**Background**

Cafés and hotels serve tea for one or two people in a pot that goes to the table on a tray. Staff fill it with tea and boiling water, close it and carry it out. Guests pour with one hand. The pot is washed hot after every use. We need a stainless teapot with a lid that stays attached. About 100,000 will be made a year.

**Goals**

- Hold at least 0.55 litre when filled to 15 mm below the overflow level.
- Pour with one hand in a steady stream that breaks off without a dribble.
- Hold back whole-leaf tea: nothing over 5 mm across may reach the cup, and holding leaves back must not throttle the pour.
- The lid opens with less than 2 N, stays open by itself for filling, and stays shut at a pouring tilt of 70 degrees.
- The open mouth is at least 65 mm across, for filling and cleaning.
- If overfilled, the pot runs over where it pours, not under the lid.

**Constraints**

- Tray space with the lid shut: 200 mm long, 120 mm wide, 140 mm high.
- Empty mass: 300 g at most.
- The handle takes a 30 N lift without lasting bend.
- Room for fingers inside the handle: 25 mm deep over a height of 45 mm.
- Surfaces gripped by a bare hand: 60 °C at most just after filling with boiling water.
- Food contact, unpressurised, up to 100 °C. Not for use on a hob.
- No leaks at any joint below the overflow level.
- No loose pieces to lose in the wash.

**Design reasoning**

**What the pot has to survive**

The filled pot weighs about 9 N: some 0.63 kg of tea and 0.27 kg of steel. The 30 N lift is therefore about three times the service load, and it acts at the outside of the handle, where the lever is longest. The other load cases are boiling water, a hot wash after every use, and a lid that is swung many times a day. Tea is unpressurised, so the walls need stiffness for handling more than strength.

**Proportions of the pot**

The tray space and the capacity settle the body between them. At 85 mm diameter, 0.55 litre needs about 100 mm of water. With 20 mm above it to the rim and 20 mm for lid and knob, the pot is about 142 mm tall, which is too much. At the full 120 mm the water is only 50 mm deep and the rim comes near 70 mm, so a 45 mm finger space and its two attachments hardly fit on the wall.

I choose 100 mm diameter and a 104 mm rim. The straight wall runs to 66 mm, then a shoulder closes in to a neck of 74 mm outside and 72.8 mm inside.

**One shell, and a spout that joins it once**

A rolled cylinder with a separate floor would put two long seams in the tea. At 100,000 a year a deep-drawn cup pays for its tools and has none. The body is 0.6 mm stainless 304. The cup takes three draws with an anneal between, then the shoulder and neck are spun in. A plain sheet edge at the mouth could cut a hand that cleans the pot, so it is deburred and rounded to 0.2 mm inside and out. The floor is recessed 1 mm, so the pot stands on a ring.

A pouring lip pressed into the rim would be simpler, but it gives no place for a strainer under the surface. I use a separate spout, also 0.6 mm, wrapped from one fan-shaped blank. Its two straight edges butt on top, so the seam is away from the belly and lip that carry the stream. A flange with a 2 mm land follows the round wall and is resistance welded all round. These two welds alone keep the tea in.

The outlet is cut level at 99 mm, 5 mm under the rim, so excess tea leaves there first.

**Keeping leaves back without a loose strainer**

A basket would hold finer tea, but it is one more piece to lose. Instead, 19 holes of 4 mm go through the body wall behind the spout. Their area is 19 × 12.6 = 239 mm², against about 100 mm² at the outlet, so the outlet sets the flow. All holes are parallel and are drilled from one side after the body is formed.

**Strap handle on a round wall**

The handle is one strap of 304, 15 × 1.5 mm, bent into an ear. A flat end 15 mm wide would touch a 50 mm radius only in the middle and stand off 7.5² / 100 = 0.56 mm at its edges. Each end is therefore forked into two 6 mm prongs, bent askew to lie on the wall, with one spot weld each.

For the 30 N lift, let each end take half the moment: 30 N × 45 mm / 2 = 675 N mm. Two prongs have a section modulus of 2 × 6 × 1.5² / 6 = 4.5 mm³, which gives 150 MPa. Annealed 304 yields at about 205 MPa. With 1 mm strip the same sum gives about 340 MPa, past yield.

Stainless conducts heat poorly. Treated as a cooling fin about 64 mm long from wall to middle, losing 7 W/m²K, the strap is near 50 °C at its middle.

**A lid held by weight alone**

A latch or spring would add pieces and crevices. The lid assembly weighs about 35 g. Its centre of mass lies 39 mm in front of the hinge pin and 3 mm above it, so weight holds it shut. At 70 degrees of tilt the closing lever is still 39 cos 70° + 3 sin 70° = 16 mm.

The lid is a 0.7 mm pressing. Its crown rests on the neck and its edge laps the neck by 1.2 mm, with 0.8 mm play all round. Beside the hinge the edge swings inward as it lifts and clears the neck by about 0.4 mm. A 3 mm lap would strike it. A 2 mm vent on the hinge side is high while pouring and lets air in.

**Hinge and stop in the same two strips**

Two 1.2 mm leaves with curled knuckles share a 2.2 mm pin. The lid leaf has three fingers and the body leaf two, with 0.2 mm play at each side. When open, the three fingers lie on the floors of three notches in the body leaf. The angles of the strips give 90 + 7 + 18 = 115 degrees, well past the 86 degrees where weight begins to hold the lid open. Letting the lid lean on the handle would need no stop in the hinge, but would put hot steel at the user's hand. With this stop the knob stays about 30 mm clear of the strap.

**The knob**

A hollow steel knob would need no hole in the lid, but I expect about 66 °C at its cap and 72 °C at its stem, 6 and 12 degrees over the limit. I use one solid piece of PPSU, a plastic that stands steam: a domed disc of 26 mm on a 10 mm neck. Its 6 mm foot goes through the lid and is staked hot on the underside, so it needs no fastener.

The neck passes about 0.35 × 78.5 / 8.5 = 3.2 mW for each degree between lid and disc. The disc sheds about 9 mW for each degree above the room, from 1290 mm² at 7 W/m²K. With the lid at 100 °C and the room at 20 °C, the disc settles near 20 + 80 × 3.2 / 12.2 = 41 °C. Warm air rising from the lid is not counted.

**Making and joining**

Of the eight pieces, the knob is PPSU and the rest are 304; none is bought finished. The lid is drawn and the knob is injection moulded. The leaves come from progressive dies, with the body leaf's back and prongs bent on a multi-slide. The handle is blanked and formed on a multi-slide, which asks for one thickness and generous bends. The pin is cold headed.

1. Weld and dress the spout's seam, weld its flange to the body and test for leaks.
2. Spot weld the body leaf, then the handle, whose strap would otherwise crowd the leaf's electrode. Test for leaks again.
3. Weld the lid leaf on the lid. Then push the knob's foot through the lid and stake it, so that the plastic is not there during welding.
4. Mesh the knuckles, push the pin through and peen its end.

**Check against the brief**

*Capacity:* met, 0.63 litre when filled to 84 mm (0.494 in the straight part, 0.134 in the shoulder). *Tray space:* met, 177 × 100 × 124 mm. *Mass:* met, about 270 g, of which the body is about 185 g. *Mouth:* met, 72.8 mm. *Overflow:* met, the outlet is 5 mm under the rim.

*Leaves:* met, with 4 mm holes against the 5 mm limit. *Flow:* met only while the holes are clear, with more than twice the outlet's area. Broken leaf will pass, and so may slim leaf end-on; how far wet leaves block the holes is to be tested, and holes must be added if they throttle the pour. *Steady stream and clean break:* to be tested; the thin pointed lip and the vent are there for it.

*Lid:* met. Lifting takes about 0.5 N even at the near edge of the knob, the lid stays open at 115 degrees, and it stays shut at 70 degrees of tilt. *Finger room:* met, at least 27 mm deep over a 45 mm height, and 40 mm at the widest.

*30 N lift:* to be tested; the estimate is 150 MPa in the prongs. The 0.6 mm wall under the spot welds is not in that sum, and its stress has to be worked out before release. *Handle temperature:* not yet met, since the strap is hotter toward its ends. By the same fin sum it passes 60 °C within about 33 mm of the wall, where a thumb may rest. It needs an insulating sleeve there, which isn't in the model yet, and then a test. *Knob temperature:* to be tested; the estimate is 41 °C at the disc, and the neck is hotter toward the lid.

*Joints:* to be tested, on each pot after the spout is welded on, and again after the handle, as six spot welds also lie below the overflow level. *No loose pieces:* met for the steel, which is welded or held by the peened pin; the knob depends on its staked foot. *Food contact and hot washing:* 304 suits both, and the knob takes a food-contact grade of PPSU. Its life in hot washing and the hold of its staked foot are to be tested. The foot is also a dry joint that may take in water, to be tested.

Other weak spots remain. The lid's stop is small and may take a set at an estimated 7 to 9 N on the knob, less than a careless push, so the hinge must get thicker leaves or a stop farther from the pin. The bottom of the spout lies below the strainer and drains only when the pot is tipped. The prongs are bent, not dished, so their edges stand off the wall by about 0.1 mm. The knob is solid and about 10 mm thick at its neck, which is much for a moulding, so sink marks and voids are to be tested.

design.py (build123d, millimetres) builds the pieces and their assembly, and ends with product, the parts list, where each made piece names the folder of its shop programs. Its other words: bodies: what moves as one, the first standing still; joins: how the copies of a body hold; joints: a tree, each at 0 in the pose drawn; stops: copies that meet at the end of a range; order: each copy with the way it comes from, and how far; show: about six seconds of the product at work; set: formed after fitting; yearly: how many are made in a year; spec: the ratings, loads, sizes and flows of such a product.

FILE: design.py
"""Stainless catering teapot, 0.6 litre. The spout points to -x, handle and hinge to +x."""
from math import asin, cos, degrees, radians, sin, sqrt, tan

from build123d import *


# Body
WALL = 0.6
BODY_R, RIM_Z, HEEL_R = 50, 104, 8
SHOULDER_Z, SHOULDER_R, SHOULDER_ANGLE = 66, 75, 22
TURN_IN_R, TURN_IN_ANGLE = 13, 35
NECK_R, NECK_BLEND = 37, 1.2
MOUTH_EDGE_R = 0.2  # inside and out, for the hand that cleans the pot
RECESS_R, RECESS_RAMP, RECESS_DEPTH = 32, 4, 1  # the pot stands on a ring
STRAINER_Z, STRAINER_D, STRAINER_PITCH = 47, 4, 5.6  # 19 holes behind the spout

# Spout: one wrapped blank with its seam on top
# Control points of the half outlines of outlet (x, y), root (y, z) and flange (y, z)
OUTLET_Z, SPOUT_LEAN = 99, 31
OUTLET = [(-84.5, 0), (-84.5, 2), (-80, 5), (-75, 5.5), (-71, 6), (-71, 4), (-71, 0)]
ROOT = [(0, 20), (8.5, 20), (16.5, 35), (17, 52), (16, 62), (18.5, 69), (13, 71.5), (0, 71.5)]
FLANGE = [(0, 15), (11, 15), (22, 32), (22.5, 52), (20, 65), (21.5, 72.5), (16, 76), (0, 76)]
FLANGE_FLAT = 2  # the weld land
DENT_D, DENT_DEPTH, DENT_INSET, DENTS = 1, 0.1, 1.3, 100  # the electrode's marks, all round the land
SPOUT_RIBS = 32
SPOUT_TRIM = 4  # stock past the outlet

# Weld feet: the handle's ends and the body leaf are forked, and each prong is bent askew to lie on the round wall
PRONG_W, FORK_GAP, FORK_L, PRONG_CORNER, GAP_CORNER = 6, 3, 4.5, 1.5, 1
PRONG_Y = (PRONG_W + FORK_GAP) / 2
PRONG_LAP = 1  # how far a prong's line starts within its strip

# Handle: corners (x, z) of the strap's middle line, and their radii
HANDLE_W, HANDLE_T = 15, 1.5
HANDLE_CORNERS = [(57.5, 98.5), (83, 69), (98.5, 22.5)]
HANDLE_RADII = [9, 90, 17.5]
HANDLE_FOOT_Z = 27
TAB_L, TAB_BEND = 11, 2.5
TAB_ARC, TAB_TOE, TAB_HEEL = (13, 17), 2, 3.8  # the upper foot, rolled to the shoulder between these angles

# Lid: one pressing, whose turned-down edge caps the neck
LID_T = 0.7
LID_R, LID_EDGE_R, LID_FLAT_R, CROWN_R = 38.5, 1.5, 20.5, 44
LID_LAP = 1.2  # of the edge over the neck
VENT_X, VENT_D = 19.5, 2
LAND_SLOPE, LAND_DEPTH = 13, 0.4  # a flat in the crown for the hinge leaf
LID_H = CROWN_R - MOUTH_EDGE_R - sqrt((CROWN_R - LID_T - MOUTH_EDGE_R) ** 2 - (NECK_R - MOUTH_EDGE_R - LID_FLAT_R) ** 2)
LID_TOP = RIM_Z + LID_H

# Hinge
HINGE_X, HINGE_Z, HINGE_W = 43, 105, 18
LEAF_T, LEAF_BEND, LEAF_CORNER = 1.2, 1.8, 2
PIN_D, PIN_PLAY = 2.2, 0.2
HEAD_D, HEAD_H, HEAD_RIM = 4.4, 1.5, 0.4
PEEN_D, PEEN_H = 3.4, 0.8
FINGER_W, SLOT_W, SIDE_PLAY, CURL_ANGLE = 3.8, 3.9, 0.2, 285
PLATE_L, RAMP_SLOPE, SLOT_L = 7, 7, 3.2
BACK_L, BACK_SLOPE = 9.3, 18  # the body leaf comes to the pin from behind; its bend keeps clear of the notches
FOOT_ARC, FOOT_TOE, FOOT_HEEL = (SHOULDER_ANGLE, 36), 2, 3.8  # its foot, rolled to the turn-in
BODY_LEAF_W = 2 * PRONG_W + FORK_GAP
CURL_R = (PIN_D + PIN_PLAY + LEAF_T) / 2
KNUCKLE_R = CURL_R + LEAF_T / 2
LID_OPENS = 90 + RAMP_SLOPE + BACK_SLOPE  # until the lid leaf's three fingers lie flat on the floors of the body leaf's notches

# Knob: one solid moulding, a domed disc on a neck, whose foot is staked under the lid
KNOB_R, KNOB_H, KNOB_DOME_R, KNOB_EDGE_R = 13, 16, 35, 1.5
KNOB_DISC_Z = 10  # the lower edge of the disc
KNOB_NECK_R, KNOB_NECK_H = 5, 8.5
KNOB_FOOT_D, KNOB_HOLE_D = 6, 6.2
STAKE_D, STAKE_H = 10, 1.2


def polar(length, angle):
    return Vector(length * cos(radians(angle)), length * sin(radians(angle)))


def at_y(point, y):
    return Vector(point.X, y, point.Y)


def sheet_section(line, near, far):
    """The face between two offsets, to the left, of a line of straights and arcs."""
    def beside(curve, u, distance):
        return curve @ u + (curve % u).rotate(Axis.Z, 90) * distance

    with BuildSketch() as sheet:
        with BuildLine():
            for edge in line.order_edges():
                for distance in (near, far):
                    start, middle, end = (beside(edge, u, distance) for u in (0, 0.5, 1))
                    if edge.geom_type == GeomType.LINE:
                        Line(start, end)
                    else:
                        ThreePointArc(start, middle, end)
            for u in (0, 1):
                Line(beside(line, u, near), beside(line, u, far))
        make_face()
    return sheet.sketch


def round_shell(line, thickness):
    """A round sheet piece from its outer line; the metal lies to its left."""
    with BuildPart() as shell:
        with BuildSketch(Plane.YZ):
            add(sheet_section(line, 0, thickness))
        revolve(axis=Axis.Z)
    return shell.part


def bent_strip(line, thickness, width):
    """A strip bent along its middle line in the xz plane."""
    with BuildPart() as strip:
        with BuildSketch(Plane.XZ):
            add(sheet_section(line, -thickness / 2, thickness / 2))
        extrude(amount=width / 2, both=True)
    return strip.part


def cup_line(height):
    """The outside of floor, heel and straight wall."""
    with BuildLine() as cup:
        FilletPolyline((0, RECESS_DEPTH), (RECESS_R, RECESS_DEPTH), (RECESS_R + RECESS_RAMP, 0), (BODY_R, 0),
                       (BODY_R, height), radius=HEEL_R)
    return cup.wire()


def strainer_holes():
    """Centres (y, z) on a hexagonal grid."""
    return [(i * STRAINER_PITCH * sqrt(3) / 2, STRAINER_Z + (j + i / 2) * STRAINER_PITCH)
            for i in range(-2, 3) for j in range(-2, 3) if abs(i + j) <= 2]


def body_line():
    """The outside, from the middle of the floor to the rim."""
    lean = SHOULDER_ANGLE + TURN_IN_ANGLE
    with BuildLine() as outside:
        add(cup_line(SHOULDER_Z))
        shoulder = JernArc((BODY_R, SHOULDER_Z), (0, 1), SHOULDER_R, SHOULDER_ANGLE)
        turn_in = JernArc(shoulder @ 1, shoulder % 1, TURN_IN_R, TURN_IN_ANGLE)
        neck_z = (turn_in @ 1).Y + ((turn_in @ 1).X - NECK_R) / tan(radians(lean))
        FilletPolyline(turn_in @ 1, (NECK_R, neck_z), (NECK_R, RIM_Z), radius=NECK_BLEND)
    return outside.wire()


def make_body():
    with BuildPart() as body:
        add(round_shell(body_line(), WALL))
        fillet(body.edges().filter_by(GeomType.CIRCLE).group_by(Axis.Z)[-1], MOUTH_EDGE_R)
        with BuildSketch(Plane.YZ):
            with Locations(strainer_holes()):
                Circle(STRAINER_D / 2)
        extrude(amount=-BODY_R - 1, mode=Mode.SUBTRACT)
    return body.part


def on_wall(point):
    """Where (y, z) lies on the body's outside, on the spout's side."""
    radius = BODY_R - SHOULDER_R + sqrt(SHOULDER_R**2 - max(point.Y - SHOULDER_Z, 0) ** 2)
    return Vector(-sqrt(radius**2 - point.X**2), point.X, point.Y)


def spout_rib(u, run_out):
    """The sheet's section from flange to outlet; u goes round from the belly (0) to the seam (1)."""
    outlet = Edge.make_bezier(*[(x, y, OUTLET_Z) for x, y in OUTLET])
    root, flange = Edge.make_bezier(*ROOT), Edge.make_bezier(*FLANGE)
    edge, foot = on_wall(flange @ u), on_wall(root @ u)
    heel = on_wall(flange @ u + (root @ u - flange @ u).normalized() * FLANGE_FLAT)
    around = on_wall(root @ u + root % u) - on_wall(root @ u - root % u)
    inward, leg = (heel - edge).normalized(), (foot - heel).length
    corner = heel + inward * leg
    up = (outlet @ u - corner).normalized()
    flare = Edge.make_tangent_arc(heel, inward, corner + up * leg)
    inside = [edge - inward * run_out, heel, flare @ 0.5, flare @ 1, outlet @ u + up * SPOUT_TRIM]
    normals = [(flare % v).cross(around) for v in (0, 0, 0.5, 1)] + [up.cross(outlet % u)]
    outside = [p + n.normalized() * WALL for p, n in zip(inside, normals)]
    # The flange is trimmed across the spout's axis at the belly and along it on top
    cut = at_y(polar(1, SPOUT_LEAN - 90 * min(2 * u * u, 1)), 0)
    outside[0] = inside[0] + cut * WALL / cut.dot(normals[0].normalized())
    with BuildLine() as rib:
        Polyline(outside[1], outside[0], inside[0], inside[1])
        Spline(inside[1:4], tangents=[inward, up])
        Polyline(inside[3], inside[4], outside[4], outside[3])
        Spline(outside[3:0:-1], tangents=[-up, -inward])
    return rib.wire()


def spout_pressing(run_out=0):
    """The back half, before its outlet is trimmed."""
    return Solid.make_loft([spout_rib(sin(radians(90 * i / SPOUT_RIBS)) ** 2, run_out) for i in range(SPOUT_RIBS + 1)])


def weld_dents():
    """Planes on the back half of the flange, evenly spaced along its edge."""
    flange, planes = Edge.make_bezier(*FLANGE), []
    for i in range(DENTS // 2):
        u = (2 * i + 1) / DENTS
        along = flange % u
        across = along.rotate(Axis.Z, 90)
        point = flange @ u + across * DENT_INSET
        normal = (on_wall(point + across) - on_wall(point - across)).cross(on_wall(point + along) - on_wall(point - along))
        planes.append(Plane(on_wall(point), z_dir=normal).offset(WALL))
    return planes


def make_spout():
    """As welded: the seam is shut and dressed flush."""
    with BuildPart() as spout:
        add(spout_pressing())
        split(bisect_by=Plane.XY.offset(OUTLET_Z), keep=Keep.BOTTOM)
        with Locations(weld_dents()):
            Cylinder(DENT_D / 2, 2 * DENT_DEPTH, mode=Mode.SUBTRACT)
        mirror(about=Plane.XZ)
    return spout.part


def beside_middle(point):
    """Where a point (radius, z) of the pot lies in the plane of a prong."""
    return Vector(sqrt(point.X**2 - PRONG_Y**2), point.Y)


def foot_line(strip_corner, knee, *rest, radius):
    """A prong's middle line: along the strip from its last corner, round the knee, along the wall to the toe."""
    with BuildLine() as middle:
        FilletPolyline(knee + (Vector(strip_corner) - knee).normalized() * (FORK_L + PRONG_LAP), knee, *rest, radius=radius)
    return middle.wire()


def rolled_foot(strip_corner, bend, centre, radius, arc, heel, toe):
    """A prong that lies on an arc of the shoulder, with a short straight at heel and toe."""
    low, high = arc
    corner = centre + polar(radius / cos(radians(high - low) / 2), (low + high) / 2)
    points = [centre + polar(radius, high) + polar(heel, high + 90), corner, centre + polar(radius, low) + polar(toe, low - 90)]
    return foot_line(strip_corner, *map(beside_middle, points), radius=[bend, radius])


def fork_root(foot):
    return foot @ 0 + (foot % 0) * PRONG_LAP


def prong_skew(foot):
    """How far the knee runs on toward the wall for each millimetre across the prong."""
    sole = foot.order_edges()[2:]
    middle = sole[len(sole) // 2]
    normal = (middle % 0.5).rotate(Axis.Z, 90)
    return abs(PRONG_Y / (middle @ 0.5).X * normal.X / normal.dot(foot % 0))


def round_corners(part, corners, radius):
    """Rounds the edges through the sheet that lie nearest to these points."""
    fillet([min(part.edges(), key=lambda edge: (edge.center() - corner).length) for corner in corners], radius)


def forked_strip(line, feet, thickness, width):
    with BuildPart() as strip:
        add(bent_strip(line, thickness, width))
        for foot in feet:
            across = at_y(foot % 0 * prong_skew(foot), 1)
            for side in (-1, 1):
                way = Vector(across.X, side, across.Z)
                with BuildSketch(Plane.XZ.offset(-side * PRONG_Y)):
                    add(sheet_section(foot, -thickness / 2, thickness / 2))
                extrude(amount=way.length * PRONG_W / 2, dir=way, both=True)
                toe = at_y(foot @ 1, side * PRONG_Y)
                round_corners(strip, [toe - way * PRONG_W / 2, toe + way * PRONG_W / 2], PRONG_CORNER)
            round_corners(strip, [at_y(fork_root(foot), side * FORK_GAP / 2) for side in (-1, 1)], GAP_CORNER)
    return strip.part


def handle_lines():
    """The ear, and the feet on the shoulder and on the wall."""
    upper = rolled_foot(HANDLE_CORNERS[0], TAB_BEND, Vector(BODY_R - SHOULDER_R, SHOULDER_Z), SHOULDER_R + HANDLE_T / 2,
                        TAB_ARC, TAB_HEEL, TAB_TOE)
    knee = beside_middle(Vector(BODY_R + HANDLE_T / 2, HANDLE_FOOT_Z))
    lower = foot_line(HANDLE_CORNERS[-1], knee, knee + (0, TAB_L), radius=TAB_BEND)
    with BuildLine() as ear:
        FilletPolyline(fork_root(upper), *HANDLE_CORNERS, fork_root(lower), radius=HANDLE_RADII)
    return ear.wire(), [upper, lower]


def make_handle():
    return forked_strip(*handle_lines(), HANDLE_T, HANDLE_W)


def land():
    """A point (x, z) of the lid's flat, from the middle of the rim, and its normal."""
    normal = polar(1, 90 - LAND_SLOPE)
    return Vector(LID_FLAT_R, LID_H - CROWN_R) + normal * (CROWN_R - LAND_DEPTH), normal


def lid_form(inset, depth):
    """All that lies under the lid's outside (inset 0) or inside (LID_T). Origin: the middle of the pot's rim."""
    crown_angle = degrees(asin((LID_R - LID_EDGE_R - LID_FLAT_R) / (CROWN_R - LID_EDGE_R)))
    point, normal = land()
    with BuildPart() as form:
        with BuildSketch(Plane.YZ):
            with BuildLine():
                top = Line((0, LID_H - inset), (LID_FLAT_R, LID_H - inset))
                crown = JernArc(top @ 1, top % 1, CROWN_R - inset, -crown_angle)
                edge = JernArc(crown @ 1, crown % 1, LID_EDGE_R - inset, crown_angle - 90)
                Polyline(edge @ 1, (LID_R - inset, -depth), (0, -depth), top @ 0)
            make_face()
        revolve(axis=Axis.Z)
        split(bisect_by=Plane(at_y(point, 0), z_dir=at_y(normal, 0)).offset(-inset), keep=Keep.BOTTOM)
    return form.part


def make_lid():
    with BuildPart() as lid:
        add(lid_form(0, LID_LAP))
        add(lid_form(LID_T, LID_LAP), mode=Mode.SUBTRACT)
        with Locations((VENT_X, 0, LID_H)):
            Hole(VENT_D / 2)
        with Locations((0, 0, LID_H)):
            Hole(KNOB_HOLE_D / 2)
    return lid.part


def lid_leaf_line():
    """About the pin: the plate on the lid's flat, a ramp, the knuckle."""
    point, normal = land()
    seat = point + normal * LEAF_T / 2 - Vector(HINGE_X, HINGE_Z - RIM_Z)
    top, ramp = polar(CURL_R, 90 + RAMP_SLOPE), polar(1, RAMP_SLOPE)
    knee = top - ramp * ((top - seat).dot(normal) / ramp.dot(normal))
    with BuildLine() as middle:
        FilletPolyline(knee - polar(PLATE_L, -LAND_SLOPE), knee, top, radius=LEAF_BEND)
        JernArc(top, ramp, CURL_R, -CURL_ANGLE)
    return middle.wire()


def make_lid_leaf():
    line = lid_leaf_line()
    with BuildPart() as leaf:
        add(bent_strip(line, LEAF_T, HINGE_W))
        round_corners(leaf, [at_y(line @ 0, side * HINGE_W / 2) for side in (-1, 1)], LEAF_CORNER)
        with GridLocations(0, FINGER_W + SLOT_W, 1, 2):
            Box(2 * SLOT_L, SLOT_W, 4 * CURL_R, rotation=(0, -RAMP_SLOPE, 0), mode=Mode.SUBTRACT)
    return leaf.part


def body_leaf_lines():
    """In the pot's frame: a leg from the foot on the shoulder, a bend behind the pin, the back, the knuckle."""
    top = Vector(HINGE_X, HINGE_Z) + polar(CURL_R, 90 - BACK_SLOPE)
    corner = top + polar(BACK_L, -BACK_SLOPE)
    centre = Vector(BODY_R - SHOULDER_R, SHOULDER_Z) + polar(SHOULDER_R - TURN_IN_R, SHOULDER_ANGLE)
    foot = rolled_foot(corner, LEAF_BEND, centre, TURN_IN_R + LEAF_T / 2, FOOT_ARC, FOOT_HEEL, FOOT_TOE)
    with BuildLine() as middle:
        FilletPolyline(fork_root(foot), corner, top, radius=LEAF_BEND)
        JernArc(top, top - corner, CURL_R, CURL_ANGLE)
    return middle.wire(), [foot]


def make_body_leaf():
    notch_w = FINGER_W + 2 * SIDE_PLAY
    with BuildPart() as leaf:
        add(forked_strip(*body_leaf_lines(), LEAF_T, BODY_LEAF_W))
        with Locations(Location((HINGE_X, 0, HINGE_Z), (0, BACK_SLOPE, 0))):  # the notches; their floors are the lid's stop
            with GridLocations(0, FINGER_W + SLOT_W, 1, 3):
                Box(2 * KNUCKLE_R, notch_w, 2 * KNUCKLE_R, mode=Mode.SUBTRACT)
    return leaf.part


def headed_pin(length):
    """Origin under the head, the shank along -z."""
    with BuildPart() as pin:
        with BuildSketch(Plane.XZ):
            with BuildLine():
                Polyline((0, HEAD_H), (0, -length), (PIN_D / 2, -length), (PIN_D / 2, 0), (HEAD_D / 2, 0), (HEAD_D / 2, HEAD_RIM))
                TangentArc((0, HEAD_H), (HEAD_D / 2, HEAD_RIM), tangent=(1, 0))
            make_face()
        revolve(axis=Axis.Z)
    return pin.part


def make_hinge_pin():
    with BuildPart() as pin:
        add(headed_pin(HINGE_W))
        with BuildSketch(Plane.XY.offset(-HINGE_W)):
            Circle(PEEN_D / 2)
        extrude(amount=-PEEN_H)
        fillet(pin.edges().sort_by(Axis.Z)[0], PEEN_H / 2)
    return pin.part


def make_knob():
    """As staked. Origin: the middle of the lid's top."""
    dome_angle = degrees(asin((KNOB_R - KNOB_EDGE_R) / (KNOB_DOME_R - KNOB_EDGE_R)))
    foot_r, stake_r, stake_z = KNOB_FOOT_D / 2, STAKE_D / 2, -LID_T - STAKE_H
    with BuildPart() as knob:
        with BuildSketch(Plane.YZ):
            with BuildLine():
                dome = JernArc((0, KNOB_H), (1, 0), KNOB_DOME_R, -dome_angle)
                edge = JernArc(dome @ 1, dome % 1, KNOB_EDGE_R, dome_angle - 90)
                FilletPolyline(edge @ 1, (KNOB_R, KNOB_DISC_Z), (KNOB_NECK_R, KNOB_NECK_H), (KNOB_NECK_R, 0),
                               radius=KNOB_EDGE_R)
                Polyline((KNOB_NECK_R, 0), (foot_r, 0), (foot_r, -LID_T), (stake_r, -LID_T), (stake_r, stake_z),
                         (0, stake_z), (0, KNOB_H))
            make_face()
        revolve(axis=Axis.Z)
    return knob.part


if __name__ == "__main__":
    assembly = Compound(children=[
        Location() * make_body(),  # Body-1
        Location() * make_spout(),  # Spout-1
        Location() * make_handle(),  # Handle-1
        Location() * make_body_leaf(),  # Body hinge leaf-1
        Location((0, 0, RIM_Z)) * make_lid(),  # Lid-1
        Location((HINGE_X, 0, HINGE_Z)) * make_lid_leaf(),  # Lid hinge leaf-1
        Location((HINGE_X, -HINGE_W / 2, HINGE_Z), (90, 0, 0)) * make_hinge_pin(),  # Hinge pin-1
        Location((0, 0, LID_TOP)) * make_knob(),  # Knob-1
    ])

STEEL = "stainless steel 304"
POLISHED = {"material": STEEL, "finish": "polished stainless steel"}
product = {
    "name": "Stainless teapot with hinged lid",
    "yearly": 100000,
    "pieces": {
        "Body": {"folder": "body", **POLISHED},
        "Spout": {"folder": "spout", **POLISHED},
        "Handle": {"folder": "handle", **POLISHED},
        "Body hinge leaf": {"folder": "body_leaf", **POLISHED},
        "Lid": {"folder": "lid", **POLISHED},
        "Lid hinge leaf": {"folder": "lid_leaf", **POLISHED},
        "Hinge pin": {"folder": "hinge_pin", **POLISHED, "set": True},
        "Knob": {"folder": "knob", "material": "PPSU plastic", "finish": "matt black plastic", "set": True},
    },
    "bodies": {
        "pot": ["Body-1", "Spout-1", "Handle-1", "Body hinge leaf-1"],
        "lid": ["Lid-1", "Lid hinge leaf-1", "Hinge pin-1", "Knob-1"],
    },
    "joins": [
        ["Spout-1", "Body-1", "weld"],  # overlapping resistance welds all round the flange, against a horn inside the pot
        ["Handle-1", "Body-1", "weld"],  # a spot weld in the middle of each of the four prongs
        ["Body hinge leaf-1", "Body-1", "weld"],  # a spot weld on each prong, jigged from the rim
        ["Lid hinge leaf-1", "Lid-1", "weld"],  # two spot welds on the lid's flat, in a jig that centres the lid
        ["Knob-1", "Lid-1", "stake"],  # the foot's end is formed hot against the lid's underside
        ["Hinge pin-1", "Lid hinge leaf-1", "stake"],  # peened against the outer knuckle
    ],
    "joints": [{"name": "lid", "type": "hinge", "on": "pot", "moves": "lid", "at": [HINGE_X, 0, HINGE_Z], "axis": [0, 1, 0],
                "range": [0, LID_OPENS]}],
    "stops": [{"joint": "lid", "at": 0, "between": ["Lid-1", "Body-1"]},
              {"joint": "lid", "at": LID_OPENS, "between": ["Lid hinge leaf-1", "Body hinge leaf-1"]}],
    "order": [
        {"put": ["Body-1"]},
        {"put": ["Spout-1"], "from": [-1, 0, 0], "travel": 40},
        {"put": ["Body hinge leaf-1"], "from": [1, 0, 1], "travel": 30},
        {"put": ["Handle-1"], "from": [1, 0, 0], "travel": 40},
        {"group": "cover", "steps": [
            {"put": ["Lid-1"]},
            {"put": ["Lid hinge leaf-1"], "from": [0, 0, 1], "travel": 20},
            {"put": ["Knob-1"], "from": [0, 0, 1], "travel": 20}]},
        {"put": ["@cover"], "from": [0, 0, 1], "travel": 30},
        {"put": ["Hinge pin-1"], "from": [0, -1, 0], "travel": 40},
    ],
    "show": [{"move": {"lid": LID_OPENS}, "seconds": 2.5}, {"move": {"lid": LID_OPENS}, "seconds": 1},
             {"move": {"lid": 0}, "seconds": 2.5}],
    "spec": {
        "size": [177, 2 * BODY_R, 124],
        "grams": 270,
        "loads": [{"on": "Handle-1", "newtons": 30, "way": [0, 0, 1]}],  # three times the filled weight
        "flows": [{"of": "water", "bar": 0, "in": [0, 0, RIM_Z - 10], "out": [-76, 0, OUTLET_Z - 2], "bore": STRAINER_D}],
    },
}
